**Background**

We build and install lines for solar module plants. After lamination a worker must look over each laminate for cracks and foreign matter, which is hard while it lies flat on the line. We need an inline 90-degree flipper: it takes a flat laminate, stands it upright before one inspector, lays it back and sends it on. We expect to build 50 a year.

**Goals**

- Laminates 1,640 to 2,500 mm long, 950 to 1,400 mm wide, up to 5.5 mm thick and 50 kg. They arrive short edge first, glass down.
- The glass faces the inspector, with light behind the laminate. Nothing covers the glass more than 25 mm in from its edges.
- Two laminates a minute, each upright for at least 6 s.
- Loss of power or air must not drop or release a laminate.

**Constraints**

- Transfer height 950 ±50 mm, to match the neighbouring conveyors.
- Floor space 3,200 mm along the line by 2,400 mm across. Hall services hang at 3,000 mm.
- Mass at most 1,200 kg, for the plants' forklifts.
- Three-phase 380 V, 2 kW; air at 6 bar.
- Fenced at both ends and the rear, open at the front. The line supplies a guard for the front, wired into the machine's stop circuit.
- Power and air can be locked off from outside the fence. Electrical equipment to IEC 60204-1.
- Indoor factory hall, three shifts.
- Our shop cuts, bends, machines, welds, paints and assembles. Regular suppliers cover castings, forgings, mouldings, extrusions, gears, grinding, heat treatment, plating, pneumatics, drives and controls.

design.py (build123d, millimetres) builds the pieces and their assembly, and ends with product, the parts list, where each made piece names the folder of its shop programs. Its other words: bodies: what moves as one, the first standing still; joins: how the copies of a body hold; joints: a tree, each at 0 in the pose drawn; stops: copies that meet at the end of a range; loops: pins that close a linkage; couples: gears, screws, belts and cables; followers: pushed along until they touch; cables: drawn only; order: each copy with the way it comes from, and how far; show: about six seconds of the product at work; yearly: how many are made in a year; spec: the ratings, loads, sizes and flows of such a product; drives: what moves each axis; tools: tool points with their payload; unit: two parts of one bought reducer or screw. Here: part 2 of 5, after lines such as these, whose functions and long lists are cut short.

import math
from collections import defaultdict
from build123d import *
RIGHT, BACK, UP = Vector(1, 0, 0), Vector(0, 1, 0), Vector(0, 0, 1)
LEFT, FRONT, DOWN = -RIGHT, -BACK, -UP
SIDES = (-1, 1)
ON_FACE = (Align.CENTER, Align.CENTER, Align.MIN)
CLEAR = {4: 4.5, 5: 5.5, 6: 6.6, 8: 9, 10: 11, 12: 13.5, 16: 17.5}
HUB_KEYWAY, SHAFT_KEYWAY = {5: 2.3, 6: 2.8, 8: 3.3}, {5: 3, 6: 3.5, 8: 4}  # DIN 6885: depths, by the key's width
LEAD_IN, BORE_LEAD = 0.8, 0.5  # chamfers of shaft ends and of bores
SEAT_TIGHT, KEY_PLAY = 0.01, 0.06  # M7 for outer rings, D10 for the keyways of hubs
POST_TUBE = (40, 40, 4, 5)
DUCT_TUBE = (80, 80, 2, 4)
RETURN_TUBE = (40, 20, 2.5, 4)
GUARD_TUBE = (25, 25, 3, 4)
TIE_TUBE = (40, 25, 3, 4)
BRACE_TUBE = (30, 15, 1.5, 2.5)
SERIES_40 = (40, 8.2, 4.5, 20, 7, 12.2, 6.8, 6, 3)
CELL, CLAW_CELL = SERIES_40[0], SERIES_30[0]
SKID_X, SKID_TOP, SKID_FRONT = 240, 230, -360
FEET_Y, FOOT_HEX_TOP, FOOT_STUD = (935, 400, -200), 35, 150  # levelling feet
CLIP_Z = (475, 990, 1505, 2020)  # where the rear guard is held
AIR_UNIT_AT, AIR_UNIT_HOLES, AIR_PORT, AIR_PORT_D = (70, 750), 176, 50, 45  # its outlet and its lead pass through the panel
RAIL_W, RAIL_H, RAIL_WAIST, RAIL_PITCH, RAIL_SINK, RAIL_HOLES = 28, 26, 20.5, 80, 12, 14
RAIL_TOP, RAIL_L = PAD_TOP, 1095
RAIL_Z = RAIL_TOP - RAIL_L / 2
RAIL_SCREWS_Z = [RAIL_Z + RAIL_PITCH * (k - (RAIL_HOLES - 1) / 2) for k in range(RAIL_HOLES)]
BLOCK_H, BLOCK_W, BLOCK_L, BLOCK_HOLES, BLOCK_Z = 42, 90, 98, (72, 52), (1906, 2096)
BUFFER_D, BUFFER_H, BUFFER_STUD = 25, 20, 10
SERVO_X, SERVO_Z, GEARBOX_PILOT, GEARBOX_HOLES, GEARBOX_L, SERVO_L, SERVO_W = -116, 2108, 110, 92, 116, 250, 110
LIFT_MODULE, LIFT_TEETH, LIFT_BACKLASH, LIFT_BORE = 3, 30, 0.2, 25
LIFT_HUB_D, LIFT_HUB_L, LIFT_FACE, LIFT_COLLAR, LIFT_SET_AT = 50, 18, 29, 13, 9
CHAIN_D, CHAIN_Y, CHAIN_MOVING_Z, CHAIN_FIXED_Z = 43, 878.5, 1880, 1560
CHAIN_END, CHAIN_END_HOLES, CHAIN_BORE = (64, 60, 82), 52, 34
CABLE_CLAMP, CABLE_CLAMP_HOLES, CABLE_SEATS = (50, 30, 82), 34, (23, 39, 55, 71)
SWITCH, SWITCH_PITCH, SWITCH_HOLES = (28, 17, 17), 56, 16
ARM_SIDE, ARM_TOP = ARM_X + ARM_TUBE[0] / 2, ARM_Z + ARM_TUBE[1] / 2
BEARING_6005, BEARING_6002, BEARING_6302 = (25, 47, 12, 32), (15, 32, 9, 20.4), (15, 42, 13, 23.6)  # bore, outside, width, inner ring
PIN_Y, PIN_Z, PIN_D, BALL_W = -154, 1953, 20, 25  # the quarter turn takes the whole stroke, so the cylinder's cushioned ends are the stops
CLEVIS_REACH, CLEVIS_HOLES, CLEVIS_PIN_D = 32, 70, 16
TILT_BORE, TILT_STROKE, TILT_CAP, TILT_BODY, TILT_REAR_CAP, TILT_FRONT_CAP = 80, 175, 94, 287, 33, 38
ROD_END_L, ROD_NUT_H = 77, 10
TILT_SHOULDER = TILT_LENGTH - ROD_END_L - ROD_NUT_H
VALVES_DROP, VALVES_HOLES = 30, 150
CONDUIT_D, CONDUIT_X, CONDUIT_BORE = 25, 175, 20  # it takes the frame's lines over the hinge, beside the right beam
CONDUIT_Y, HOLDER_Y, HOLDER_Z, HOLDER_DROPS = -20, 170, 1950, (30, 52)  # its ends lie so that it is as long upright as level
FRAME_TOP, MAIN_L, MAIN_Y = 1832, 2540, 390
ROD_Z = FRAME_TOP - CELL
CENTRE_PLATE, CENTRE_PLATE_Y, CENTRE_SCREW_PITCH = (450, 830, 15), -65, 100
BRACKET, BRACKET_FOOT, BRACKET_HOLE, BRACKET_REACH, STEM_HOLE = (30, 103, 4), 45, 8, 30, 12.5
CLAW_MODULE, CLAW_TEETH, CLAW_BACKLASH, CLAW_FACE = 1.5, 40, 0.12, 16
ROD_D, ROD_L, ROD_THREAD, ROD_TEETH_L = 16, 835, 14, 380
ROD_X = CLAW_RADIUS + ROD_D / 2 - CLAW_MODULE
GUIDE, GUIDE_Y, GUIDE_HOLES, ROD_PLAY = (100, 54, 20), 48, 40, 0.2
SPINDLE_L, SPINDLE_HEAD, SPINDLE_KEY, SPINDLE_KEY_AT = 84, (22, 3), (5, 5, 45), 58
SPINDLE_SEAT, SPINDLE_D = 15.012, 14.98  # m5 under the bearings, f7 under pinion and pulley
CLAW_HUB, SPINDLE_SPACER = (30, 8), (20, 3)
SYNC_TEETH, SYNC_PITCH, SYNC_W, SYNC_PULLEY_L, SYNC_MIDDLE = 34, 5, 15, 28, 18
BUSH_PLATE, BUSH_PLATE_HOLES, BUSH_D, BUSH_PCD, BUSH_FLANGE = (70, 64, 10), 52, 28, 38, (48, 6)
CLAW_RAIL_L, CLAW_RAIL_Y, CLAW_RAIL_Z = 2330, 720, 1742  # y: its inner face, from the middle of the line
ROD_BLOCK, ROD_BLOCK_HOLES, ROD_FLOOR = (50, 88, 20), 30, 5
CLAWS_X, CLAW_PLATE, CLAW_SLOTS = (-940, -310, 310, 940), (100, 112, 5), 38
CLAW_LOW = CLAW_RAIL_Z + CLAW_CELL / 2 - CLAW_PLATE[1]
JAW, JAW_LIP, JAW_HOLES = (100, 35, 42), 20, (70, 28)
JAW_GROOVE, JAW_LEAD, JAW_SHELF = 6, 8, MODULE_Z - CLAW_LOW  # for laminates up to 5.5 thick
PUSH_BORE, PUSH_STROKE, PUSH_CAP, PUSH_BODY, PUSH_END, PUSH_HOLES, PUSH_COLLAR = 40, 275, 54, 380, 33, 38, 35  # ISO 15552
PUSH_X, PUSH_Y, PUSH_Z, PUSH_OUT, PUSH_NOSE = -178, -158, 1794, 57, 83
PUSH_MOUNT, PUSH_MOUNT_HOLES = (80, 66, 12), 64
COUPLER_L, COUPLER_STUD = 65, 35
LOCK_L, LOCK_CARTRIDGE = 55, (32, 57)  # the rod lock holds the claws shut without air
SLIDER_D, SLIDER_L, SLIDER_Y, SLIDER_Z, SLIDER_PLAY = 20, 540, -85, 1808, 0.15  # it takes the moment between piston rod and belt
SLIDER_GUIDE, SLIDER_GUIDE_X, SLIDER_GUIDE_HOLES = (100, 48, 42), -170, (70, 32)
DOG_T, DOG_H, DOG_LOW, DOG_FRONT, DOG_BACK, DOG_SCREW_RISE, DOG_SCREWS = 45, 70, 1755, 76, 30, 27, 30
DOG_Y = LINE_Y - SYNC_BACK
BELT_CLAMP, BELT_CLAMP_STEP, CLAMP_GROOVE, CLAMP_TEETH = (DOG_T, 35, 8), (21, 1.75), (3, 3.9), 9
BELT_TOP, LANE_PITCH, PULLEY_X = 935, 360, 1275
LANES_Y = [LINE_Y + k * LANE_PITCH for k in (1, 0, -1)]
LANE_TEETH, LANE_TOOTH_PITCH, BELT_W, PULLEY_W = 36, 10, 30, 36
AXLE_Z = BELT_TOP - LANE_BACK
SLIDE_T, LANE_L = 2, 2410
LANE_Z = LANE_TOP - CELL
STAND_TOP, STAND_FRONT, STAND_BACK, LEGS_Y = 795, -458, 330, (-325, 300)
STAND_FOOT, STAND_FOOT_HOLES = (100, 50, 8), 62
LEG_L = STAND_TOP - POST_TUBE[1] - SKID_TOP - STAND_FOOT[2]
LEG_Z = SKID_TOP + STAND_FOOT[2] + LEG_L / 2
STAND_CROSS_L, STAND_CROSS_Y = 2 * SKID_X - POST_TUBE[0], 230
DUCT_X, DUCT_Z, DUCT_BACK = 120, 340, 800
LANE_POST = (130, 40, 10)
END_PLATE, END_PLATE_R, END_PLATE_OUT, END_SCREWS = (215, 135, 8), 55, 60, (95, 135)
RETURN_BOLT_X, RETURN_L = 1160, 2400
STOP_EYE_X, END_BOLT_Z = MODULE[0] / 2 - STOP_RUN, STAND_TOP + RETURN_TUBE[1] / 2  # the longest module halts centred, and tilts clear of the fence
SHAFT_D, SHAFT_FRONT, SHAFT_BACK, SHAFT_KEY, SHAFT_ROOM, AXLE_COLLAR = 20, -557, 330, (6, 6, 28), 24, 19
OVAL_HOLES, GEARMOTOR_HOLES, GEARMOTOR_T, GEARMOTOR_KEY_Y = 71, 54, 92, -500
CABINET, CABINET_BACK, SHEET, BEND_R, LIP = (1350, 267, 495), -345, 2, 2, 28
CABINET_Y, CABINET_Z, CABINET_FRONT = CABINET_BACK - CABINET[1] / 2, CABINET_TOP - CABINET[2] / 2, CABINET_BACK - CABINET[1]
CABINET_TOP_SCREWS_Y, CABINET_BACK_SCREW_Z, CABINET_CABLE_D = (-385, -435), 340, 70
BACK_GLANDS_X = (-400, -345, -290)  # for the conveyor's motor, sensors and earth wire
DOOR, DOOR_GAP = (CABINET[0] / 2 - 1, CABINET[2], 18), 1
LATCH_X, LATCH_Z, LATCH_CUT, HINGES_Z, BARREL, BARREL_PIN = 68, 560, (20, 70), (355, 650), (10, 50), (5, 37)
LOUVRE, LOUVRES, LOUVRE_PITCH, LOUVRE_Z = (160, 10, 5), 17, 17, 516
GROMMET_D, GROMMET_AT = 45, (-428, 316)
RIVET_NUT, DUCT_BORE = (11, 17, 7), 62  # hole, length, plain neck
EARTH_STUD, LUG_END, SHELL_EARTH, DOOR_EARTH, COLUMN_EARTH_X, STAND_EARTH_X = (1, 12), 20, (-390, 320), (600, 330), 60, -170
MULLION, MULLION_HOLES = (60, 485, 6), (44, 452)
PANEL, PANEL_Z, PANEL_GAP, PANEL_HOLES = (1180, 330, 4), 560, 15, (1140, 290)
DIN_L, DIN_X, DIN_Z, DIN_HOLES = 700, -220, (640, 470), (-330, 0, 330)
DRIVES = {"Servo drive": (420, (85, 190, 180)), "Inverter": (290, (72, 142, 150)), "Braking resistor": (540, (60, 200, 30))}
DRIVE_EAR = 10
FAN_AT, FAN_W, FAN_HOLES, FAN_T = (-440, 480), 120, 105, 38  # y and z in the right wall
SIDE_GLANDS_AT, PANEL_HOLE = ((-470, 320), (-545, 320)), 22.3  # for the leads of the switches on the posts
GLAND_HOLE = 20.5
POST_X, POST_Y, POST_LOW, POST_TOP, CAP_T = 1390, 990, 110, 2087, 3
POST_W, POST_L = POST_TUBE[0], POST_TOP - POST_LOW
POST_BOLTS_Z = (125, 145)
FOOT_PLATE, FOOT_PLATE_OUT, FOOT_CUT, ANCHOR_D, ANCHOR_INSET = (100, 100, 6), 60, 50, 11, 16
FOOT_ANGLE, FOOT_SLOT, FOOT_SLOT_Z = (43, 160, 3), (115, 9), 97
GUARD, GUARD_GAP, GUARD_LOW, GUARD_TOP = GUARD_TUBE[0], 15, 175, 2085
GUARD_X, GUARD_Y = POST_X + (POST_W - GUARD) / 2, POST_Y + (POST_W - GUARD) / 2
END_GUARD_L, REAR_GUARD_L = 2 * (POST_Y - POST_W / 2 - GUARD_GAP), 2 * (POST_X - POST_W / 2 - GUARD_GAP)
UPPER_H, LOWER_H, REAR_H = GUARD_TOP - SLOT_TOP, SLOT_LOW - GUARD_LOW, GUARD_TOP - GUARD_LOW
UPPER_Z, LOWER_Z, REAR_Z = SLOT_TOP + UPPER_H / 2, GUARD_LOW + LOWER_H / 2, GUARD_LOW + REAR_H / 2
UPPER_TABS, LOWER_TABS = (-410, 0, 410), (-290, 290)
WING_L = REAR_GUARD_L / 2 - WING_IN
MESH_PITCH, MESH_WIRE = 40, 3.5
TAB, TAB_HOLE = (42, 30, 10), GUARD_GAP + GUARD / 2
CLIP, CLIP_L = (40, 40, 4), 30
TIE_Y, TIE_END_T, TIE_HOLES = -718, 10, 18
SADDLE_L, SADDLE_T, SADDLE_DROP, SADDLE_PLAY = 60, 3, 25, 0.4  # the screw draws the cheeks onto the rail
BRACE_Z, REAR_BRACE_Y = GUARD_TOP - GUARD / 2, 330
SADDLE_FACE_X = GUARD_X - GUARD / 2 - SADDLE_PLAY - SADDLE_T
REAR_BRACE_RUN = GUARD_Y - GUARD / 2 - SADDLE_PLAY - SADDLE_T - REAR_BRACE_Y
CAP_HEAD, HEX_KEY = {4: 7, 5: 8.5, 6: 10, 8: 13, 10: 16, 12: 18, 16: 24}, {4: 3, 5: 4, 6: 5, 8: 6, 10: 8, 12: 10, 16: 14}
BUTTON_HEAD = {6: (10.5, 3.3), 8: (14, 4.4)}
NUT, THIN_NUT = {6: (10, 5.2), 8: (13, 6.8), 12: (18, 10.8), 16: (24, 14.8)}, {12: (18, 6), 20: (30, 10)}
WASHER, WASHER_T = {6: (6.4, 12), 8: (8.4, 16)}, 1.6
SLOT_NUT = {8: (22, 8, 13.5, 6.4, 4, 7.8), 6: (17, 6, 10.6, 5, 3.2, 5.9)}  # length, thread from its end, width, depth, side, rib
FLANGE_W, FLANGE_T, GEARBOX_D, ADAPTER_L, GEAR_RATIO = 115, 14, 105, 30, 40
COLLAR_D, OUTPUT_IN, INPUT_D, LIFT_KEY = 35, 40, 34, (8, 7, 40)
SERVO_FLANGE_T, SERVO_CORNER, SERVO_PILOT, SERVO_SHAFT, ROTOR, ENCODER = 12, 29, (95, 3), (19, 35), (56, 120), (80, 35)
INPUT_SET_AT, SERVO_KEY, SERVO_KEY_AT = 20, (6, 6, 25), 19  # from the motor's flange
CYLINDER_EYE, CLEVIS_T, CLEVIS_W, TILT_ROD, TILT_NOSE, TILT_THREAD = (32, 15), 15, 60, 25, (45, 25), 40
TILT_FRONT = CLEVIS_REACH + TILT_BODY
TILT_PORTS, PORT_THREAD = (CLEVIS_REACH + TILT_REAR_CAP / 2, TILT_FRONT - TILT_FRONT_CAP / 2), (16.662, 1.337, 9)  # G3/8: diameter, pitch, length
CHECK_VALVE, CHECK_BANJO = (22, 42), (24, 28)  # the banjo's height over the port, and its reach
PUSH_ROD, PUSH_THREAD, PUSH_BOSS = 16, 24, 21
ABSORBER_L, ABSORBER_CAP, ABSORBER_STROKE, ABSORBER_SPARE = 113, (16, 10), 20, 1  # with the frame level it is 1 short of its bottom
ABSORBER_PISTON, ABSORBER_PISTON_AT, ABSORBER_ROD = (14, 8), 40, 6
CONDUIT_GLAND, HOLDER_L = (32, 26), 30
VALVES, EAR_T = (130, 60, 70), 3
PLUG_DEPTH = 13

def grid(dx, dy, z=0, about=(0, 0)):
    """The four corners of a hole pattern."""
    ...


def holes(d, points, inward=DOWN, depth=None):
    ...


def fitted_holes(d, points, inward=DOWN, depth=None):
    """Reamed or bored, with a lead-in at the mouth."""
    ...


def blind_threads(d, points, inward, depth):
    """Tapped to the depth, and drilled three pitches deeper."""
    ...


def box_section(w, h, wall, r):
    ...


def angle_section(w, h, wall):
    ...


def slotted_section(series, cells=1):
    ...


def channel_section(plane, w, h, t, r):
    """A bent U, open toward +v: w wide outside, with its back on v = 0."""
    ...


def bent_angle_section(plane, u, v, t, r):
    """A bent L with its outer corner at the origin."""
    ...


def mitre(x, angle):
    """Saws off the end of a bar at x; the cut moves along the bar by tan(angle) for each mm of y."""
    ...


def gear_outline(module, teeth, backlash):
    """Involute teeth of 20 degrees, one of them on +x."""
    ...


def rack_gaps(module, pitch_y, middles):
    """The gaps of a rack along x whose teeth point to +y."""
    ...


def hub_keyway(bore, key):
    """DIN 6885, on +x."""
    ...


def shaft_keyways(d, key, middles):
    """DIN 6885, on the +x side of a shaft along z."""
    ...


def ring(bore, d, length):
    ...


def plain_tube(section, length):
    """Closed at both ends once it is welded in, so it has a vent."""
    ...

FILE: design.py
def make_claw_pinion():
    with BuildPart() as part:
        extrude(Pos(0, 0, CLAW_HUB[1]) * gear_outline(CLAW_MODULE, CLAW_TEETH, CLAW_BACKLASH), amount=CLAW_FACE, dir=UP)
        Cylinder(CLAW_HUB[0] / 2, CLAW_HUB[1], align=ON_FACE)
        fitted_holes(BEARING_6302[0], [(0, 0, CLAW_HUB[1] + CLAW_FACE)])
        hub_keyway(BEARING_6302[0], SPINDLE_KEY)
    return part.part


def rod_gaps():
    """A gap lies at the pinion."""
    pitch = math.pi * CLAW_MODULE
    middles = [CLAW_RAIL_Y - ROD_FLOOR + k * pitch for k in range(-80, 30)]
    return [x for x in middles if ROD_L - ROD_TEETH_L < x < ROD_L - pitch / 2]


def make_rack_rod():
    """Along x from the end in the rod block, with the teeth toward +y."""
    with BuildPart() as part:
        with Locations(Plane.YZ):
            Cylinder(ROD_D / 2 - 0.01, ROD_L, align=ON_FACE)
        chamfer(part.edges().filter_by(GeomType.CIRCLE), 0.5)
        extrude(rack_gaps(CLAW_MODULE, ROD_D / 2 - CLAW_MODULE, rod_gaps()), amount=ROD_D, both=True, mode=Mode.SUBTRACT)
        blind_threads(6, [(0, 0, 0)], RIGHT, ROD_THREAD)
    return part.part


def make_rod_guide():
    w, h, t = GUIDE
    with BuildPart() as part:
        Box(w, h, t)
        for s in SIDES:
            fitted_holes(ROD_D + ROD_PLAY, [(s * ROD_X, h / 2 - CELL, -s * t / 2)], s * UP)
        blind_threads(6, [(s * GUIDE_HOLES / 2, h / 2, 0) for s in SIDES], FRONT, 18)
    return part.part


def bush_plate_screws(z):
    return [(s * BUSH_PLATE_HOLES / 2, s * CELL / 2, z) for s in SIDES]


def bush_screws(z):
    return [(BUSH_PCD / 2 * math.cos(k * math.pi / 2), BUSH_PCD / 2 * math.sin(k * math.pi / 2), z) for k in range(4)]


def make_bush_plate():
    with BuildPart() as part:
        with BuildSketch():
            RectangleRounded(*BUSH_PLATE[:2], 3)
        extrude(amount=BUSH_PLATE[2])
        fitted_holes(BUSH_D, [(0, 0, BUSH_PLATE[2])])  # H7, for a flanged 16 mm bush
        holes(4, bush_screws(0))
        holes(CLEAR[6], bush_plate_screws(0))
    return part.part


def make_rod_block():
    """About the rod."""
    w, h, t = ROD_BLOCK
    drop = ROD_Z - CLAW_RAIL_Z
    with BuildPart() as part:
        with BuildSketch():
            with Locations((0, h / 2 - drop - CLAW_CELL / 2)):
                RectangleRounded(w, h, 3)
        extrude(amount=t)
        fitted_holes(ROD_D, [(0, 0, t)], DOWN, t - ROD_FLOOR)
        holes(CLEAR[6], [(0, 0, 0)] + [(s * ROD_BLOCK_HOLES / 2, -drop, 0) for s in SIDES])
    return part.part


def make_claw_plate():
    """From the middle of its lower edge."""
    w, h, t = CLAW_PLATE
    with BuildPart() as part:
        with BuildSketch():
            RectangleRounded(w, h, 2, align=(Align.CENTER, Align.MIN))
            with Locations((0, CLAW_RAIL_Z - CLAW_LOW - 3)), GridLocations(CLAW_SLOTS, 0, 3, 1):
                SlotOverall(22, CLEAR[6], rotation=90, mode=Mode.SUBTRACT)
        extrude(amount=t)
        holes(CLEAR[5], grid(*JAW_HOLES, 0, (0, JAW[2] / 2)))
    return part.part


def make_jaw():
    """y points away from the claw plate; the flared mouth leads the module's edge into the groove, which holds it level or upright."""
    length, depth, height = JAW
    low, high, floor, throat = JAW_SHELF, JAW_SHELF + JAW_GROOVE, depth - JAW_LIP, depth - JAW_LEAD
    with BuildPart() as part:
        with BuildSketch(Plane.YZ):
            Rectangle(depth, height, align=Align.MIN)
            Polygon((floor, low), (throat, low), (depth, low - JAW_LEAD), (depth, high + JAW_LEAD), (throat, high), (floor, high), align=None, mode=Mode.SUBTRACT)
        extrude(amount=length / 2, both=True)
        blind_threads(5, [(x, 0, z) for x, z, _ in grid(*JAW_HOLES, 0, (0, height / 2))], BACK, 13)
    return part.part


def make_cylinder_mount():
    """About the cylinder's axis."""
    w, h, t = PUSH_MOUNT
    top = FRAME_TOP - PUSH_Z
    with BuildPart() as part:
        with Locations((0, top - h / 2, 0)):
            Box(w, h, t, align=ON_FACE)
        Hole(PUSH_COLLAR / 2 + 0.25)
        holes(CLEAR[6], grid(PUSH_HOLES, PUSH_HOLES))
        blind_threads(6, [(s * PUSH_MOUNT_HOLES / 2, top, t / 2) for s in SIDES], FRONT, 13)
    return part.part


def make_belt_dog():
    """From the middle of its lower edge on the belt's back; it reaches over the belt to the slider."""
    slider = (SLIDER_Y - DOG_Y, SLIDER_Z - DOG_LOW)
    with BuildPart() as part:
        with Locations((0, -DOG_FRONT, 0)):
            Box(DOG_T, DOG_FRONT + DOG_BACK, DOG_H, align=(Align.CENTER, Align.MIN, Align.MIN))
        Box(DOG_T, DOG_BACK, BELT_CLAMP[1] + 1, align=(Align.CENTER, Align.MIN, Align.MIN), mode=Mode.SUBTRACT)
        holes(12, [(0, PUSH_Y - DOG_Y, PUSH_Z - DOG_LOW)], RIGHT)  # M12 x 1.25
        fitted_holes(SLIDER_D, [(-DOG_T / 2, *slider)], RIGHT)
        holes(6, [(0, slider[0], DOG_H)], DOWN, DOG_H - slider[1])  # set screw
        blind_threads(5, [(s * DOG_SCREWS / 2, 0, DOG_SCREW_RISE) for s in SIDES], FRONT, 11)
    return part.part


def make_slider_guide():
    """It hangs from z = 0."""
    with BuildPart() as part:
        Box(*SLIDER_GUIDE, align=(Align.CENTER, Align.CENTER, Align.MAX))
        fitted_holes(SLIDER_D + SLIDER_PLAY, [(-SLIDER_GUIDE[0] / 2, 0, SLIDER_Z - FRAME_TOP)], RIGHT)
        blind_threads(6, grid(*SLIDER_GUIDE_HOLES), DOWN, 17)
    return part.part


def make_belt_clamp():
    """From the middle of its lower edge; the belt lies in the step, with its teeth in the grooves."""
    w, h, t = BELT_CLAMP
    with BuildPart() as part:
        Box(w, h, t, align=(Align.CENTER, Align.MIN, Align.MAX))
        Box(w, *BELT_CLAMP_STEP, align=(Align.CENTER, Align.MIN, Align.MAX), mode=Mode.SUBTRACT)
        with BuildSketch(), GridLocations(SYNC_PITCH, 0, CLAMP_TEETH, 1):
            SlotOverall(2 * BELT_CLAMP_STEP[0], CLAMP_GROOVE[0], rotation=90)
        extrude(amount=-CLAMP_GROOVE[1], mode=Mode.SUBTRACT)
        holes(CLEAR[5], [(s * DOG_SCREWS / 2, DOG_SCREW_RISE, 0) for s in SIDES])
    return part.part


def make_stem_bracket():
    """The foot lies along x and the leg rises along z."""
    w, h, t = BRACKET
    with BuildPart() as part:
        extrude(bent_angle_section(Plane.XZ, BRACKET_FOOT, h, t, t), amount=w / 2, both=True)
        holes(STEM_HOLE, [(BRACKET_REACH, 0, 0)])
        holes(CLEAR[6], [(0, 0, h - BRACKET_HOLE)], RIGHT)
    return part.part


# ---------------------------------------------------------------- conveyor


def make_stand_foot():
    with BuildPart() as part:
        with BuildSketch():
            RectangleRounded(*STAND_FOOT[:2], 4)
        extrude(amount=STAND_FOOT[2])
        holes(CLEAR[10], [(s * STAND_FOOT_HOLES / 2, 0, 0) for s in SIDES])  # wide, for M8 in a weldment
    return part.part


def make_stand_leg():
    with BuildPart() as part:
        extrude(box_section(*POST_TUBE), amount=LEG_L / 2, both=True)
        holes(RIVET_NUT[0], [(CABINET_BACK_SCREW_Z - LEG_Z, 0, POST_W / 2)], DOWN, POST_TUBE[2] + 1)
    return part.part


def make_stand_beam():
    middle = (STAND_FRONT + STAND_BACK) / 2
    with BuildPart() as part:
        extrude(box_section(*POST_TUBE), amount=STAND_BACK - middle, both=True)
        holes(RIVET_NUT[0], [(y - middle, 0, -POST_W / 2) for y in CABINET_TOP_SCREWS_Y], UP, POST_TUBE[2] + 1)
    return part.part


def make_stand_cross_tube():
    return plain_tube(POST_TUBE, STAND_CROSS_L)


def make_cable_duct():
    with BuildPart() as part:
        extrude(box_section(*DUCT_TUBE), amount=(DUCT_BACK - CABINET_BACK) / 2, both=True)
    return part.part


def make_lane_post():
    """x is up."""
    middle = LANE_Z - STAND_TOP - LANE_POST[0] / 2
    with BuildPart() as part:
        Box(*LANE_POST)
        holes(CLEAR[8], [(middle + s * CELL / 2, 0, 0) for s in SIDES])
    return part.part


def make_lane_beam():
    with BuildPart() as part:
        extrude(slotted_section(SERIES_40, 2), amount=LANE_L / 2, both=True)
    return part.part


def make_return_rail():
    with BuildPart() as part:
        extrude(box_section(*RETURN_TUBE), amount=RETURN_L / 2, both=True)
        holes(CLEAR[6], [(s * RETURN_BOLT_X, 0, 0) for s in SIDES], BACK)
    return part.part


def end_plate_outline():
    """About the pulley's axis, with the beam toward +x; the slot lets the plate slide to tension the belt."""
    w, h, _ = END_PLATE
    low = STAND_TOP - AXLE_Z
    with BuildSketch() as outline:
        with Locations((-END_PLATE_OUT, low)):
            Rectangle(w, h, align=Align.MIN)
        fillet(outline.vertices().group_by(Axis.X)[0].sort_by(Axis.Y)[-1], END_PLATE_R)
        with Locations(*[(x, LANE_Z + CELL / 2 - AXLE_Z) for x in END_SCREWS]):
            Circle(CLEAR[8] / 2, mode=Mode.SUBTRACT)
        with Locations((PULLEY_X - RETURN_BOLT_X, END_BOLT_Z - AXLE_Z)):
            SlotOverall(22, 7, mode=Mode.SUBTRACT)
    return outline.sketch


def make_idler_plate():
    with BuildPart() as part:
        extrude(end_plate_outline(), amount=END_PLATE[2])
        Hole(CLEAR[8] / 2)
    return part.part


def make_eye_plate():
    """The idler plate behind the middle lane."""
    with BuildPart() as part:
        add(make_idler_plate())
        holes(6, [(PULLEY_X - STOP_EYE_X, END_BOLT_Z - AXLE_Z, 0)])  # for the stop eye's bracket
    return part.part


def make_drive_end_plate():
    with BuildPart() as part:
        extrude(end_plate_outline(), amount=END_PLATE[2])
        Hole(SHAFT_ROOM / 2)
        holes(8, [(s * OVAL_HOLES / 2, 0, 0) for s in SIDES])
        holes(6, grid(GEARMOTOR_HOLES, GEARMOTOR_HOLES))
    return part.part


def make_drive_back_plate():
    with BuildPart() as part:
        extrude(end_plate_outline(), amount=END_PLATE[2])
        with BuildSketch():
            SlotCenterPoint((0, -END_PLATE[1]), (0, 0), SHAFT_ROOM)  # drops over the shaft
        extrude(amount=END_PLATE[2], mode=Mode.SUBTRACT)
    return part.part


def shaft_keys():
    """Along the drive shaft, from its front end."""
    return [y - SHAFT_FRONT for y in (*LANES_Y, GEARMOTOR_KEY_Y)]


def make_drive_shaft():
    with BuildPart() as part:
        Cylinder(SHAFT_D / 2, SHAFT_BACK - SHAFT_FRONT, align=ON_FACE)
        chamfer(part.edges().filter_by(GeomType.CIRCLE), LEAD_IN)
        shaft_keyways(SHAFT_D, SHAFT_KEY, shaft_keys())
    return part.part


def make_idler_axle():
    with BuildPart() as part:
        Cylinder(SPINDLE_SEAT / 2, CELL)
        chamfer(part.edges().filter_by(GeomType.CIRCLE), 0.5)
        Cylinder(AXLE_COLLAR / 2, PULLEY_W - 2 * BEARING_6002[2])
        Hole(4)  # M8, right through
    return part.part


# ---------------------------------------------------------------- cabinet


def panel_screws():
    """x and z."""
    return [(x, z) for x, z, _ in grid(*PANEL_HOLES, 0, (0, PANEL_Z))]


def make_cabinet_shell():
    """Floor, back and roof in one sheet, with a lip along each front edge."""
    w, d, h = CABINET

    def in_back(points):
        return [(x, d / 2, z - CABINET_Z) for x, z in points]

    with BuildPart() as part:
        with BuildSketch(Plane.YZ):
            RectangleRounded(d, h, BEND_R + SHEET)
            RectangleRounded(d - 2 * SHEET, h - 2 * SHEET, BEND_R, mode=Mode.SUBTRACT)
            with Locations((-d / 2, 0)):
                Rectangle(4 * SHEET, h - 2 * LIP, mode=Mode.SUBTRACT)
        extrude(amount=w / 2 - SHEET, both=True)
        holes(CABINET_CABLE_D, in_back([(DUCT_X, DUCT_Z)]), FRONT, 2 * SHEET)
        holes(GLAND_HOLE, in_back([(x, DUCT_Z) for x in BACK_GLANDS_X]), FRONT, 2 * SHEET)
        holes(CLEAR[10], in_back([(s * SKID_X, CABINET_BACK_SCREW_Z) for s in SIDES]), FRONT, 2 * SHEET)
        holes(CLEAR[6], in_back(panel_screws()), FRONT, 2 * SHEET)
        holes(CLEAR[10], [(s * SKID_X, y - CABINET_Y, h / 2) for s in SIDES for y in CABINET_TOP_SCREWS_Y], DOWN, 2 * SHEET)
        holes(CLEAR[6], [(x, -d / 2, z) for x, z, _ in grid(*MULLION_HOLES)], BACK, 2 * SHEET)
    return part.part


def louvre_hood():
    length, width, rise = LOUVRE
    with BuildPart() as hood:
        with BuildSketch(Plane.YZ):
            Polygon((-width / 2, 0), (width / 2, 0), (-width / 2, rise), align=None)
        extrude(amount=length / 2, both=True)
        with BuildSketch(Plane.XZ):
            Trapezoid(length, rise, 45, align=(Align.CENTER, Align.MIN))
        extrude(amount=width, both=True, mode=Mode.INTERSECT)
    return hood.part


def make_louvred_side():
    """x points to the front."""
    hood = louvre_hood()
    with BuildPart() as part:
        Box(CABINET[1], CABINET[2], SHEET, align=ON_FACE)
        holes(GROMMET_D, [(CABINET_Y - GROMMET_AT[0], GROMMET_AT[1] - CABINET_Z, 0)])
        for z, mode in ((SHEET, Mode.ADD), (0, Mode.SUBTRACT)):
            with Locations((0, LOUVRE_Z - CABINET_Z, z)), GridLocations(0, LOUVRE_PITCH, 1, LOUVRES):
                add(hood, mode=mode)
    return part.part


def make_switch_side():
    """x points to the back."""
    fan, *glands = [(y - CABINET_Y, z - CABINET_Z, 0) for y, z in (FAN_AT, *SIDE_GLANDS_AT)]
    with BuildPart() as part:
        with BuildSketch():
            Rectangle(*CABINET[1:])
            with Locations(fan), GridLocations(0, 10, 1, 9):
                SlotOverall(88, 6, mode=Mode.SUBTRACT)
        extrude(amount=SHEET)
        holes(CLEAR[4], grid(FAN_HOLES, FAN_HOLES, 0, fan))
        holes(GLAND_HOLE, glands)
    return part.part


def latch_cut(side):
    return side * (LATCH_X - DOOR_GAP - DOOR[0] / 2), CABINET_Z - LATCH_Z


def door(side):
    """A tray, face down; x is the machine's and y points down."""
    w, h, d = DOOR
    bend = BEND_R + SHEET
    with BuildPart() as part:
        extrude(channel_section(Plane.XZ, w, d, SHEET, BEND_R), amount=h / 2 - bend, both=True)
        extrude(channel_section(Plane.YZ, h, d, SHEET, BEND_R), amount=w / 2 - bend, both=True)
        with Locations(latch_cut(side)):
            Box(*LATCH_CUT, 2 * SHEET, mode=Mode.SUBTRACT)
    return part.part


def make_left_door():
    return door(-1)


def make_right_door():
    return door(1)


def make_mullion():
    with BuildPart() as part:
        with BuildSketch():
            RectangleRounded(*MULLION[:2], 2)
        extrude(amount=MULLION[2])
        holes(6, grid(*MULLION_HOLES))
    return part.part


def din_screws():
    return [(DIN_X + x, z) for z in DIN_Z for x in DIN_HOLES]


def drive_screws():
    return [(x, PANEL_Z + s * (size[1] + DRIVE_EAR) / 2) for x, size in DRIVES.values() for s in SIDES]


def make_mounting_panel():
    with BuildPart() as part:
        with BuildSketch():
            RectangleRounded(*PANEL[:2], 5)
        extrude(amount=PANEL[2])
        holes(CLEAR[6], grid(*PANEL_HOLES))
        holes(4, [(x, z - PANEL_Z, 0) for x, z in din_screws() + drive_screws()])
    return part.part


# ---------------------------------------------------------------- fence


def make_fence_post():
    """x is up."""
    low, high = (z - POST_LOW - POST_L / 2 for z in POST_BOLTS_Z)
    with BuildPart() as part:
        extrude(box_section(*POST_TUBE), amount=POST_L / 2, both=True)
        holes(CLEAR[8], [(low, 0, 0)], DOWN)
        holes(CLEAR[8], [(high, 0, 0)], BACK)
    return part.part


def make_foot_plate():
    """About the post; the outer corner lies at -x, -y."""
    w, _, t = FOOT_PLATE
    near, far = -FOOT_PLATE_OUT, w - FOOT_PLATE_OUT
    with BuildPart() as part:
        with BuildSketch() as outline:
            Polygon((near, near), (far, near), (far, far - FOOT_CUT), (far - FOOT_CUT, far), (near, far), align=None)
            fillet(outline.vertices(), 4)
        extrude(amount=t)
        a, b = near + ANCHOR_INSET, far - ANCHOR_INSET
        holes(ANCHOR_D, [(a, a, 0), (b, a, 0), (a, b, 0)])  # for M10 floor anchors
    return part.part


def make_foot_angle():
    """It stands along z, from its outer corner; the slots set the height of the post."""
    w, h, t = FOOT_ANGLE
    with BuildPart() as part:
        extrude(bent_angle_section(Plane.XY, w, w, t, t), amount=h)
        for wall in (Plane.XZ, Plane.YZ):
            with BuildSketch(wall):
                with Locations((t + POST_W / 2, FOOT_SLOT_Z - FOOT_PLATE[2])):
                    SlotOverall(*FOOT_SLOT, rotation=90)
            extrude(amount=t, both=True, mode=Mode.SUBTRACT)
    return part.part


def make_guard_tab():
    w, h, t = TAB
    with BuildPart() as part:
        with BuildSketch() as outline:
            Rectangle(w, h, align=(Align.MIN, Align.CENTER))
            fillet(outline.vertices().group_by(Axis.X)[-1], 6)
        extrude(amount=t)
        holes(6, [(TAB_HOLE, 0, 0)])
    return part.part


def make_guard_clip():
    with BuildPart() as part:
        extrude(angle_section(*CLIP), amount=CLIP_L / 2, both=True)
        holes(CLEAR[6], [(0, TAB_HOLE, 0)])
        holes(CLEAR[6], [(0, 0, TAB_HOLE)], BACK)
    return part.part


def guard_bar(length, screws=(), both=True):
    """Mitred, with its long side toward -y; without both, the +x end is square."""
    end = (length - GUARD) / 2
    with BuildPart() as part:
        extrude(box_section(*GUARD_TUBE), amount=length / 2, both=True)
        mitre(-end, 45)
        if both:
            mitre(end, -45)
        if screws:
            holes(CLEAR[6], [(x, 0, 0) for x in screws])
    return part.part


def make_guard_rail():
    return guard_bar(END_GUARD_L)


def make_guard_top_rail():
    return guard_bar(END_GUARD_L, [-REAR_BRACE_Y])


def make_guard_bottom_rail():
    return guard_bar(END_GUARD_L, [TIE_Y + s * TIE_HOLES / 2 for s in SIDES])


def make_upper_stile():
    return guard_bar(UPPER_H, UPPER_TABS)


def make_lower_stile():
    return guard_bar(LOWER_H, LOWER_TABS)


def make_upper_middle_bar():
    return plain_tube(GUARD_TUBE, UPPER_H - 2 * GUARD)


def make_lower_middle_bar():
    return plain_tube(GUARD_TUBE, LOWER_H - 2 * GUARD)


def make_rear_top_rail():
    return guard_bar(REAR_GUARD_L, [s * (SADDLE_FACE_X - REAR_BRACE_RUN) for s in SIDES])


def make_rear_bottom_rail():
    return guard_bar(WING_L)


def make_rear_outer_stile():
    return guard_bar(REAR_H, [z - REAR_Z for z in CLIP_Z])


def make_rear_inner_stile():
    return guard_bar(REAR_H - GUARD, [z - REAR_Z + GUARD / 2 for z in CLIP_Z], both=False)


def make_tie():
    with BuildPart() as part:
        extrude(box_section(*TIE_TUBE), amount=GUARD_X - GUARD / 2 - TIE_END_T, both=True)
    return part.part


def make_tie_end():
    with BuildPart() as part:
        with BuildSketch():
            RectangleRounded(*TIE_TUBE[:2], TIE_TUBE[3])
        extrude(amount=TIE_END_T)
        holes(6, [(s * TIE_HOLES / 2, 0, 0) for s in SIDES])
    return part.part


def make_saddle():
    """Drawn upside down, with its back on z = 0."""
    width = GUARD + 2 * (SADDLE_PLAY + SADDLE_T)
    drop = SADDLE_T + GUARD_TOP - BRACE_Z
    with BuildPart() as part:
        extrude(channel_section(Plane.YZ, width, SADDLE_DROP + SADDLE_T, SADDLE_T, SADDLE_T), amount=SADDLE_L / 2, both=True)
        holes(CLEAR[6], [(0, 0, drop)], BACK)
    return part.part


def brace(run, tube=BRACE_TUBE):
    half = run / math.sqrt(2)
    with BuildPart() as part:
        extrude(box_section(*tube), amount=half + tube[0], both=True)
        mitre(-half, 45)
        mitre(half, -45)
    return part.part


def make_rear_brace():
    return brace(REAR_BRACE_RUN)


# ---------------------------------------------------------------- standard parts


def round_bar(d, low, high, mode=Mode.ADD):
    with Locations((0, 0, low)):
        Cylinder(d / 2, high - low, align=ON_FACE, mode=mode)


def hexagon(across, z):
    with BuildSketch(Plane.XY.offset(z)) as section:
        RegularPolygon(across / 2, 6, major_radius=False)
    return section.sketch


def octagon(w, h, corner, z):
    with BuildSketch(Plane.XY.offset(z)) as section:
        Rectangle(w, h)
        chamfer(section.vertices(), corner)
    return section.sketch


def rounded(w, h, r, z):
    with BuildSketch(Plane.XY.offset(z)) as section:
        RectangleRounded(w, h, r)
    return section.sketch


def make_cap_screw(d, length):
    with BuildPart() as part:
        round_bar(CAP_HEAD[d], 0, d)
        round_bar(d, -length, 0)
        extrude(hexagon(HEX_KEY[d], d), amount=-0.55 * d, mode=Mode.SUBTRACT)
    return part.part


def make_button_screw(d, length):
    head, height = BUTTON_HEAD[d]
    with BuildPart() as part:
        with BuildSketch(Plane.XZ):
            with BuildLine():
                Polyline((0.4 * d, height), (0, height), (0, -length), (d / 2, -length), (d / 2, 0), (head / 2, 0), (head / 2, 0.15 * height))
                RadiusArc((0.4 * d, height), (head / 2, 0.15 * height), d)
            make_face()
        revolve(axis=Axis.Z)
        extrude(hexagon(HEX_KEY[d] - 1, height), amount=-0.6 * height, mode=Mode.SUBTRACT)
    return part.part


def make_countersunk_screw(d, length):
    with BuildPart() as part:
        Cone(d / 2, 1.12 * d, 0.62 * d, align=(Align.CENTER, Align.CENTER, Align.MAX))
        round_bar(d, -length, 0)
        extrude(hexagon(HEX_KEY[d] - 1, 0), amount=-0.44 * d, mode=Mode.SUBTRACT)
    return part.part


def make_set_screw(d, length):
    with BuildPart() as part:
        round_bar(d, -length, 0)
        chamfer(part.edges().sort_by(Axis.Z)[0], 0.6)
        extrude(hexagon(d / 2, 0), amount=-0.39 * length, mode=Mode.SUBTRACT)
    return part.part


def hexagon_nut(d, across, height):
    with BuildPart() as part:
        extrude(hexagon(across, 0), amount=height)
        Hole(d / 2)
    return part.part


def make_nut(d):
    return hexagon_nut(d, *NUT[d])


def make_thin_nut(d):
    return hexagon_nut(d, *THIN_NUT[d])


def make_washer(d):
    return ring(*WASHER[d], WASHER_T)


def make_rivet_nut():
    with BuildPart() as part:
        round_bar(RIVET_NUT[0], -RIVET_NUT[1], 0)  # set, it bulges behind the wall
        Hole(4)
    return part.part


def make_weld_nut():
    return hexagon_nut(6, NUT[6][0], 5)


def make_earth_stud():
    flange, length = EARTH_STUD
    with BuildPart() as part:
        round_bar(8, 0, flange)
        round_bar(6, 0, length)
    return part.part


def make_ring_terminal():
    """The wire comes from +x."""
    with BuildPart() as part:
        round_bar(WASHER[6][1], 0, 1)
        Box(LUG_END, 5, 1, align=(Align.MIN, Align.CENTER, Align.MIN))
        with Locations((LUG_END, 0, 0)):
            Box(9, 5, 5, align=(Align.MAX, Align.CENTER, Align.MIN))
        Hole(WASHER[6][0] / 2)
    return part.part

def make_cable_clamp():
    """The cables run along y, in rubber inserts that are not drawn."""
    with BuildPart() as part:
        Box(*CABLE_CLAMP, align=ON_FACE)
        holes(11.5, [(0, 0, z) for z in CABLE_SEATS], BACK)
        holes(CLEAR[6], [(s * CABLE_CLAMP_HOLES / 2, 0, 0) for s in SIDES])
    return part.part


def make_chain_end(reach):
    """The chain hangs from its socket toward -y; above that, an insert that is not drawn grips the lines."""
    with BuildPart() as part:
        Box(*CHAIN_END, align=ON_FACE)
        holes(CHAIN_BORE, [(0, 0, reach)], BACK)
        holes(CHAIN_D + 0.2, [(0, -CHAIN_END[1] / 2, reach)], BACK, CHAIN_END[1] / 2)
        holes(CLEAR[6], [(s * CHAIN_END_HOLES / 2, 0, 0) for s in SIDES])
    return part.part


def make_conduit_holder():
    """Its foot lies on z = 0 and y is up; the conduit comes from -x."""
    reach = CONDUIT_X - ARM_SIDE
    with BuildPart() as part:
        with Locations((0, 18, 0)):
            Box(HOLDER_L, HOLDER_DROPS[1] + 28, 6, align=(Align.CENTER, Align.MAX, Align.MIN))
        extrude(rounded(HOLDER_L, 36, 3, 0), amount=reach + 18)
        holes(CONDUIT_BORE, [(0, 0, reach)], RIGHT)
        holes(CONDUIT_D + 0.2, [(-HOLDER_L / 2, 0, reach)], RIGHT, HOLDER_L / 2)
        holes(CLEAR[6], [(0, -drop, 0) for drop in HOLDER_DROPS])
    return part.part


def make_conduit_gland():
    across, height = CONDUIT_GLAND
    with BuildPart() as part:
        extrude(hexagon(across, 0), amount=8)
        round_bar(across - 1, 0, height)
        round_bar(CONDUIT_D, -CENTRE_PLATE[2], 0)
        Hole(CONDUIT_BORE / 2)
        holes(CONDUIT_D + 0.2, [(0, 0, height)], DOWN, height / 2)
    return part.part


def make_duct_bush():
    w, h, wall, r = DUCT_TUBE
    with BuildPart() as part:
        extrude(rounded(w, h, r, 0), amount=CAP_T)
        extrude(rounded(w - 2 * wall, h - 2 * wall, r - wall, 0), amount=-PLUG_DEPTH)
        Hole(DUCT_BORE / 2)
    return part.part


def make_slot_nut(slot, d):
    """Its shoulders bear under the lips at z = 0."""
    length, end, w, depth, side, rib = SLOT_NUT[slot]
    half = [(rib / 2, 0.15 * slot), (rib / 2, 0), (w / 2, 0), (w / 2, -side), (w / 2 - depth + side, -depth)]
    with BuildPart() as part:
        with BuildSketch(Plane.YZ.offset(-end)):
            Polygon(*[(-y, z) for y, z in half], *half[::-1], align=None)
        extrude(amount=length, dir=RIGHT)
        Hole(d / 2)
    return part.part


def make_dowel(d, length):
    with BuildPart() as part:
        round_bar(d, 0, length)
        chamfer(part.edges().filter_by(GeomType.CIRCLE), d / 10)
    return part.part


def make_key(key):
    """DIN 6885 A, lying on z = 0."""
    with BuildPart() as part:
        with BuildSketch():
            SlotOverall(key[2], key[0])
        extrude(amount=key[1])
    return part.part


def make_circlip(size):
    r = size[0] / 2
    with BuildPart() as part:
        with BuildSketch():
            with Locations((0, 0.6)):
                Circle(r + 2.4)
            with Locations((0, -r - 1)):
                RectangleRounded(12, 6, 1)
            Circle(r, mode=Mode.SUBTRACT)
            Rectangle(4, 2 * r, align=(Align.CENTER, Align.MAX), mode=Mode.SUBTRACT)
        extrude(amount=size[2])
        holes(2, [(s * 4, -r - 2, 0) for s in SIDES])
    return part.part


def make_inner_ring(bearing):
    bore, _, width, inner = bearing
    return ring(bore, inner, width)


def make_outer_ring(bearing):
    _, outside, width, inner = bearing
    with BuildPart() as part:
        round_bar(outside, 0, width)
        Hole(inner / 2 + 0.05)
        holes((outside + inner) / 2 + 1, [(0, 0, 0), (0, 0, width)], DOWN, 0.3)  # the seals lie below the faces
    return part.part


def make_levelling_foot():
    with BuildPart() as part:
        round_bar(80, 0, 8)
        with Locations((0, 0, 8)):
            Cone(40, 16, 14, align=ON_FACE)
        extrude(hexagon(NUT[16][0], 22), amount=FOOT_HEX_TOP - 22)
        round_bar(16, FOOT_HEX_TOP, FOOT_HEX_TOP + FOOT_STUD)
    return part.part


def make_buffer(d, height, thread):
    with BuildPart() as part:
        round_bar(d, 0, height)
        fillet(part.edges().sort_by(Axis.Z)[-1], 2)
        round_bar(thread, -BUFFER_STUD, 0)
    return part.part


def post_bore(z):
    w, _, wall, r = POST_TUBE
    return rounded(w - 2 * wall, w - 2 * wall, r - wall, z)


def make_tube_plug():
    with BuildPart() as part:
        extrude(rounded(POST_W, POST_W, POST_TUBE[3], 0), amount=CAP_T)
        extrude(post_bore(0), amount=-PLUG_DEPTH)
        extrude(rounded(27, 27, 1, 0), amount=-PLUG_DEPTH, mode=Mode.SUBTRACT)
    return part.part


def make_mesh(w, h):
    """Two layers of round wire, welded where they cross."""
    layers = []
    for plane, length, span, side in ((Plane.YZ, w, h, 1), (Plane.XZ, h, w, -1)):
        with BuildPart() as layer:
            with BuildSketch(plane):
                with Locations((0, side * MESH_WIRE / 2)), GridLocations(MESH_PITCH, 0, round(span / MESH_PITCH - 0.5), 1):
                    Circle(MESH_WIRE / 2)
            extrude(amount=length / 2, both=True)
        layers += layer.solids()
    return Part(layers)


# ---------------------------------------------------------------- bought units: lift


def rail_section(play):
    w, waist, h = RAIL_W / 2 + play, RAIL_WAIST / 2 + play, RAIL_H + play
    half = [(w, -play), (w, 11.7), (waist, 15), (waist, 17.7), (w, 20.8), (w, h - 1.3), (w - 1.3, h)]
    with BuildSketch(Plane.YZ) as section:
        Polygon(*half, *[(-y, z) for y, z in half[::-1]], align=None)
    return section.sketch


def make_guide_rail():
    with BuildPart() as part:
        extrude(rail_section(0), amount=RAIL_L / 2, both=True)
        with Locations(*[(z - RAIL_Z, 0, RAIL_H) for z in RAIL_SCREWS_Z]):
            CounterBoreHole(CLEAR[8] / 2, 7, RAIL_SINK)
    return part.part


def make_guide_block():
    """About the rail's underside."""
    with BuildPart() as part:
        with Locations((0, 0, 6)):
            Box(BLOCK_L, 56, BLOCK_H - 8, align=ON_FACE)
            Box(70, 58, BLOCK_H - 6, align=ON_FACE)
        with Locations((0, 0, BLOCK_H - 16)):
            Box(70, BLOCK_W, 16, align=ON_FACE)
        extrude(rail_section(0.1), amount=BLOCK_L, both=True, mode=Mode.SUBTRACT)
        holes(10, grid(*BLOCK_HOLES[::-1], BLOCK_H), DOWN, 16)
    return part.part


def make_gearbox():
    """Its flange bears on z = 0, and the output points up."""
    with BuildPart() as part:
        extrude(rounded(FLANGE_W, FLANGE_W, 8, 0), amount=-FLANGE_T)
        round_bar(GEARBOX_PILOT - 0.04, 0, 4)
        round_bar(GEARBOX_D, -GEARBOX_L, 0)
        extrude(rounded(SERVO_W, SERVO_W, 6, -GEARBOX_L), amount=ADAPTER_L)
        holes(COLLAR_D + 0.1, [(0, 0, 0)], DOWN, OUTPUT_IN + 0.1)
        holes(INPUT_D + 0.1, [(0, 0, -GEARBOX_L)], UP, GEARBOX_L)
        holes(8, [(0, SERVO_W / 2, INPUT_SET_AT - GEARBOX_L)], FRONT, SERVO_W / 2)  # for the key that locks the hub
        holes(SERVO_PILOT[0], [(0, 0, -GEARBOX_L)], UP, SERVO_PILOT[1] + 1)
        holes(CLEAR[8], grid(GEARBOX_HOLES, GEARBOX_HOLES), DOWN, FLANGE_T)
        holes(8, grid(GEARBOX_HOLES, GEARBOX_HOLES, -GEARBOX_L), UP, ADAPTER_L)  # a long key reaches the flange's screws through these
    return part.part


def lift_key_at():
    """Along the gearbox's output."""
    return LIFT_COLLAR + 3 + LIFT_KEY[2] / 2


def make_gearbox_output():
    with BuildPart() as part:
        round_bar(COLLAR_D, -OUTPUT_IN, LIFT_COLLAR)
        round_bar(LIFT_BORE - 0.02, LIFT_COLLAR, LIFT_COLLAR + LIFT_HUB_L + LIFT_FACE)
        shaft_keyways(LIFT_BORE, LIFT_KEY, [lift_key_at()])
    return part.part


def make_gearbox_input():
    """The sun gear's shaft, with the hub for the motor."""
    with BuildPart() as part:
        round_bar(INPUT_D, SERVO_PILOT[1] + 2 - GEARBOX_L, -OUTPUT_IN - 0.5)
        holes(SERVO_SHAFT[0] + 0.02, [(0, 0, -GEARBOX_L)], UP, SERVO_SHAFT[1] + 2)
        holes(6, [(0, INPUT_D / 2, INPUT_SET_AT - GEARBOX_L)], FRONT, INPUT_D / 2)
        with Locations((0, 0, -GEARBOX_L)):
            Box(SERVO_SHAFT[0] / 2 + HUB_KEYWAY[SERVO_KEY[0]], SERVO_KEY[0] + KEY_PLAY, SERVO_SHAFT[1], align=(Align.MIN, Align.CENTER, Align.MIN), mode=Mode.SUBTRACT)
    return part.part


def make_servo_motor():
    """Its flange bears on z = 0, and its plugs point along y."""
    with BuildPart() as part:
        extrude(rounded(SERVO_W, SERVO_W, 6, 0), amount=-SERVO_FLANGE_T)
        round_bar(SERVO_PILOT[0] - 0.04, 0, SERVO_PILOT[1])
        extrude(octagon(SERVO_W, SERVO_W, SERVO_CORNER, 0), amount=-SERVO_L)
        round_bar(ENCODER[0], -SERVO_L - ENCODER[1], -SERVO_L)
        chamfer(part.edges().sort_by(Axis.Z)[0], 3)
        with Locations(*[(s * SERVO_W / 2, y, -SERVO_L / 2) for s in SIDES for y in (-16, 0, 16)]):
            Box(4, 6, SERVO_L - 90, mode=Mode.SUBTRACT)  # cooling grooves
        with Locations(Plane((0, 0, 50 - SERVO_L), z_dir=BACK)):  # socket for power and brake
            Box(36, 36, SERVO_W / 2 + 6, align=ON_FACE)
            Cylinder(14, SERVO_W / 2 + 22, align=ON_FACE)
        holes(SERVO_SHAFT[0] + 0.1, [(0, 0, 0)], DOWN, SERVO_L)
        round_bar(ROTOR[0] + 1, -ROTOR[1] - 30.5, -29.5, Mode.SUBTRACT)
        holes(CLEAR[8], grid(GEARBOX_HOLES, GEARBOX_HOLES), DOWN, SERVO_FLANGE_T)
    return part.part


def make_encoder_socket():
    """It stands on the encoder's cap."""
    with BuildPart() as part:
        extrude(rounded(26, 26, 3, ENCODER[0] / 2), amount=5)
        round_bar(22, ENCODER[0] / 2, ENCODER[0] / 2 + 24)
    return part.part


def make_servo_shaft():
    with BuildPart() as part:
        round_bar(SERVO_SHAFT[0], 0.1 - SERVO_L, SERVO_SHAFT[1])
        round_bar(ROTOR[0], -ROTOR[1] - 30, -30)
        shaft_keyways(SERVO_SHAFT[0], SERVO_KEY, [SERVO_KEY_AT])
    return part.part


def make_proximity_switch():
    with BuildPart() as part:
        extrude(rounded(*SWITCH[:2], 1.5, 0), amount=SWITCH[2])
        with Locations(*[(s * SWITCH_HOLES / 2, 0, SWITCH[2]) for s in SIDES]):
            CounterBoreHole(CLEAR[4] / 2, 4, 6)
    return part.part


def make_air_unit():
    """From +x: shut-off, filter regulator with gauge, and dump valve, whose outlet points back through the panel; y is up."""
    with BuildPart() as part:
        extrude(rounded(AIR_UNIT_HOLES + 24, AIR_PORT, 3, 0), amount=EAR_T)
        Box(3 * AIR_PORT, AIR_PORT, AIR_PORT + EAR_T, align=ON_FACE)
        with Locations(Plane((0, 0, EAR_T + AIR_PORT / 2), x_dir=RIGHT, z_dir=BACK)):
            round_bar(42, -115, 0)
            round_bar(36, 0, 75)
            with Locations((AIR_PORT, 0, 0)):
                round_bar(34, 0, 48)
            with Locations((-AIR_PORT, 0, 0)):
                Box(30, 36, 70, align=ON_FACE)
        round_bar(40, AIR_PORT, AIR_PORT + 10)
        holes(CLEAR[6], [(s * AIR_UNIT_HOLES / 2, 0, 0) for s in SIDES])
    return part.part


# ---------------------------------------------------------------- bought units: tilt


def make_valve_terminal():
    w, h, d = VALVES
    with BuildPart() as part:
        extrude(rounded(VALVES_HOLES + 20, h / 2, 3, 0), amount=EAR_T)
        Box(w, h, d / 2, align=ON_FACE)
        with GridLocations(w / 4, 0, 4, 1):
            Box(w / 4 - 3, h - 8, d, align=ON_FACE)
        holes(CLEAR[6], [(s * VALVES_HOLES / 2, 0, 0) for s in SIDES])
    return part.part


def make_shock_absorber():
    """About the face of its cap, with the frame level."""
    bottom = ABSORBER_PISTON_AT + ABSORBER_PISTON[1] + ABSORBER_SPARE
    with BuildPart() as part:
        round_bar(20, ABSORBER_CAP[1] + 2 * ABSORBER_SPARE, ABSORBER_L)
        chamfer(part.edges().sort_by(Axis.Z)[-1], 1.5)
        round_bar(ABSORBER_PISTON[0] + 0.1, bottom - ABSORBER_PISTON[1] - ABSORBER_STROKE, bottom, Mode.SUBTRACT)
        round_bar(ABSORBER_ROD + 0.1, 0, bottom, Mode.SUBTRACT)
    return part.part


def make_absorber_rod():
    with BuildPart() as part:
        round_bar(ABSORBER_CAP[0], 0, ABSORBER_CAP[1])
        round_bar(ABSORBER_ROD, 0, ABSORBER_PISTON_AT)
        round_bar(ABSORBER_PISTON[0], ABSORBER_PISTON_AT, ABSORBER_PISTON_AT + ABSORBER_PISTON[1])
    return part.part


def make_check_valve():
    """It is screwed into a port at z = 0; the banjo for the hose points toward -y."""
    d, length = CHECK_VALVE
    with BuildPart() as part:
        extrude(hexagon(d, 0), amount=8)
        round_bar(d - 1, 0, length)
        round_bar(PORT_THREAD[0], -PORT_THREAD[2], 0)
        with Locations(Plane((0, 0, CHECK_BANJO[0]), z_dir=FRONT)):
            round_bar(15, 0, CHECK_BANJO[1])
    return part.part


def make_clevis():
    """About the pin, which lies along x; its foot lies toward -z."""
    foot = CLEVIS_T - CLEVIS_REACH
    with BuildPart() as part:
        extrude(rounded(TILT_CAP, TILT_CAP, 8, foot), amount=-CLEVIS_T)
        with BuildSketch(Plane.YZ):
            Circle(18)
            Polygon((-24, foot), (24, foot), (17, 5), (-17, 5), align=None)
        extrude(amount=CLEVIS_W / 2, both=True)
        with Locations((0, 0, foot)):
            Box(CYLINDER_EYE[0] + 0.2, TILT_CAP, TILT_CAP, align=ON_FACE, mode=Mode.SUBTRACT)
        holes(CLEVIS_PIN_D, [(0, 0, 0)], RIGHT)
        holes(10, grid(CLEVIS_HOLES, CLEVIS_HOLES, foot))
    return part.part


def make_shoulder_screw():
    with BuildPart() as part:
        round_bar(24, 0, 11)
        round_bar(CLEVIS_PIN_D - 0.03, -CLEVIS_W, 0)
        round_bar(12, -CLEVIS_W - 18, 0)
        extrude(hexagon(8, 11), amount=-6, mode=Mode.SUBTRACT)
    return part.part


def cylinder_cap(low, length):
    extrude(rounded(TILT_CAP, TILT_CAP, 8, low), amount=length)
    with Locations(*grid(CLEVIS_HOLES, CLEVIS_HOLES, low + length), *grid(CLEVIS_HOLES, CLEVIS_HOLES, low)):
        Cylinder(7, 6, mode=Mode.SUBTRACT)  # the tie rods' nuts are sunk
    holes(PORT_THREAD[0], [(TILT_CAP / 2, 0, low + length / 2)], LEFT, PORT_THREAD[2] + 3)


def make_tilt_rear_cap():
    """The cylinder's pieces lie about its rear pin, with the rod along z."""
    w, r = CYLINDER_EYE
    with BuildPart() as part:
        cylinder_cap(CLEVIS_REACH, TILT_REAR_CAP)
        with BuildSketch(Plane.YZ):
            Circle(r)
            Rectangle(2 * r, CLEVIS_REACH, align=(Align.CENTER, Align.MIN))
            Circle(CLEVIS_PIN_D / 2 + 0.02, mode=Mode.SUBTRACT)
        extrude(amount=w / 2, both=True)
    return part.part


def make_tilt_barrel():
    low, high = CLEVIS_REACH + TILT_REAR_CAP, TILT_FRONT - TILT_FRONT_CAP
    with BuildPart() as part:
        round_bar(TILT_BORE + 6, low, high)
        round_bar(TILT_BORE, low, high, Mode.SUBTRACT)
    return part.part


def make_tie_rods():
    with BuildPart() as part:
        with Locations(*grid(CLEVIS_HOLES, CLEVIS_HOLES)):
            round_bar(10, CLEVIS_REACH + TILT_REAR_CAP - 3, TILT_FRONT - TILT_FRONT_CAP + 3)
    return part.part


def make_tilt_front_cap():
    with BuildPart() as part:
        cylinder_cap(TILT_FRONT - TILT_FRONT_CAP, TILT_FRONT_CAP)
        round_bar(TILT_NOSE[0], TILT_FRONT, TILT_FRONT + TILT_NOSE[1])
        round_bar(TILT_ROD + 0.1, 0, TILT_SHOULDER, Mode.SUBTRACT)
    return part.part


def make_tilt_rod():
    front = TILT_FRONT - TILT_FRONT_CAP
    piston = TILT_BODY - TILT_REAR_CAP - TILT_FRONT_CAP - TILT_STROKE
    with BuildPart() as part:
        round_bar(TILT_BORE - 0.1, front - piston, front)
        round_bar(TILT_ROD, front, TILT_SHOULDER)
        round_bar(20, TILT_SHOULDER, TILT_SHOULDER + TILT_THREAD)
    return part.part


def make_rod_end():
    """About its ball, whose bore lies along x."""
    with BuildPart() as part:
        Cylinder(23, 18, rotation=(0, 90, 0))
        fillet(part.edges().filter_by(GeomType.CIRCLE), 2.5)
        round_bar(27.5, -ROD_END_L, -20.5)
        extrude(hexagon(30, -ROD_END_L), amount=10)
        holes(20, [(0, 0, -ROD_END_L)], UP, 33)
        Sphere(17.5, rotation=(0, 90, 0), mode=Mode.SUBTRACT)
    return part.part


def make_rod_end_ball():
    with BuildPart() as part:
        Sphere(17.47)
        Box(40, 40, BALL_W, mode=Mode.INTERSECT)
        Hole(PIN_D / 2)
    return part.part


# ---------------------------------------------------------------- bought units: frame


def make_claw_cylinder():
    """ISO 15552; its front face lies on z = 0."""
    with BuildPart() as part:
        for z in (-PUSH_END, -PUSH_BODY):
            extrude(rounded(PUSH_CAP, PUSH_CAP, 5, z), amount=PUSH_END)
        with BuildSketch(Plane.XY.offset(-PUSH_END)):
            RectangleRounded(PUSH_CAP - 3, PUSH_CAP - 3, 6)
            with PolarLocations(PUSH_CAP / 2 - 1.5, 4):
                Rectangle(6, 5, mode=Mode.SUBTRACT)  # for the reed switches
            Circle(PUSH_BORE / 2, mode=Mode.SUBTRACT)
        extrude(amount=2 * PUSH_END - PUSH_BODY)
        round_bar(PUSH_COLLAR, 0, PUSH_BOSS)
        round_bar(PUSH_COLLAR, -PUSH_BODY - 4, -PUSH_BODY)
        holes(PUSH_ROD + 0.1, [(0, 0, 0)], DOWN, PUSH_END)
        holes(6, grid(PUSH_HOLES, PUSH_HOLES) + grid(PUSH_HOLES, PUSH_HOLES, -PUSH_BODY), DOWN, 16)
    return part.part


def make_claw_piston():
    """As it lies when drawn right in."""
    rear = PUSH_END - PUSH_BODY
    with BuildPart() as part:
        round_bar(PUSH_BORE - 0.1, rear, -PUSH_END - PUSH_STROKE)
        round_bar(PUSH_ROD, rear, PUSH_NOSE)
        round_bar(12, PUSH_NOSE, PUSH_NOSE + PUSH_THREAD)
    return part.part


def make_floating_coupler():
    with BuildPart() as part:
        extrude(hexagon(19, 0), amount=COUPLER_L)
        round_bar(30, 22, COUPLER_L - 10)
        round_bar(12, COUPLER_L, COUPLER_L + COUPLER_STUD)
        holes(12, [(0, 0, 0)], UP, PUSH_THREAD - 3)
    return part.part


def make_rod_lock():
    """It lies on the cylinder's mount at z = 0, with its spring cartridge toward -y."""
    with BuildPart() as part:
        extrude(rounded(PUSH_CAP, PUSH_CAP, 5, 0), amount=LOCK_L)
        with Locations(Plane((0, 0, LOCK_L / 2), z_dir=FRONT)):
            round_bar(LOCK_CARTRIDGE[0], 0, LOCK_CARTRIDGE[1])
        holes(PUSH_ROD + 0.2, [(0, 0, 0)])
        holes(PUSH_COLLAR + 0.1, [(0, 0, 0)], UP, PUSH_BOSS - PUSH_MOUNT[2] + 1)
        holes(CLEAR[6], grid(PUSH_HOLES, PUSH_HOLES))
    return part.part


def make_slider():
    with BuildPart() as part:
        round_bar(SLIDER_D - 0.02, 0, SLIDER_L)
        chamfer(part.edges().filter_by(GeomType.CIRCLE), LEAD_IN)
    return part.part


def make_rod_bush():
    """Its flange seats on z = 0; the rod slides on its liner."""
    flange, t = BUSH_FLANGE
    with BuildPart() as part:
        round_bar(flange, 0, t)
        round_bar(BUSH_D - 0.02, t - 37, 0)
        Hole(ROD_D / 2 + 0.02)
        with Locations(*bush_screws(t)):
            CounterBoreHole(CLEAR[4] / 2, 3.75, t - 2)
    return part.part


def toothed_disc(teeth, land, depth, mouth, floor):
    """Grooves lie half a pitch to each side of y."""
    groove = ((land, -mouth / 2), (land - depth, -floor / 2), (land - depth, floor / 2), (land, mouth / 2))
    corners = [(r, math.pi / 2 + math.pi * (2 * k + 1) / teeth + across / r) for k in range(teeth) for r, across in groove]
    return Face(Wire.make_polygon([(r * math.cos(a), r * math.sin(a)) for r, a in corners]))
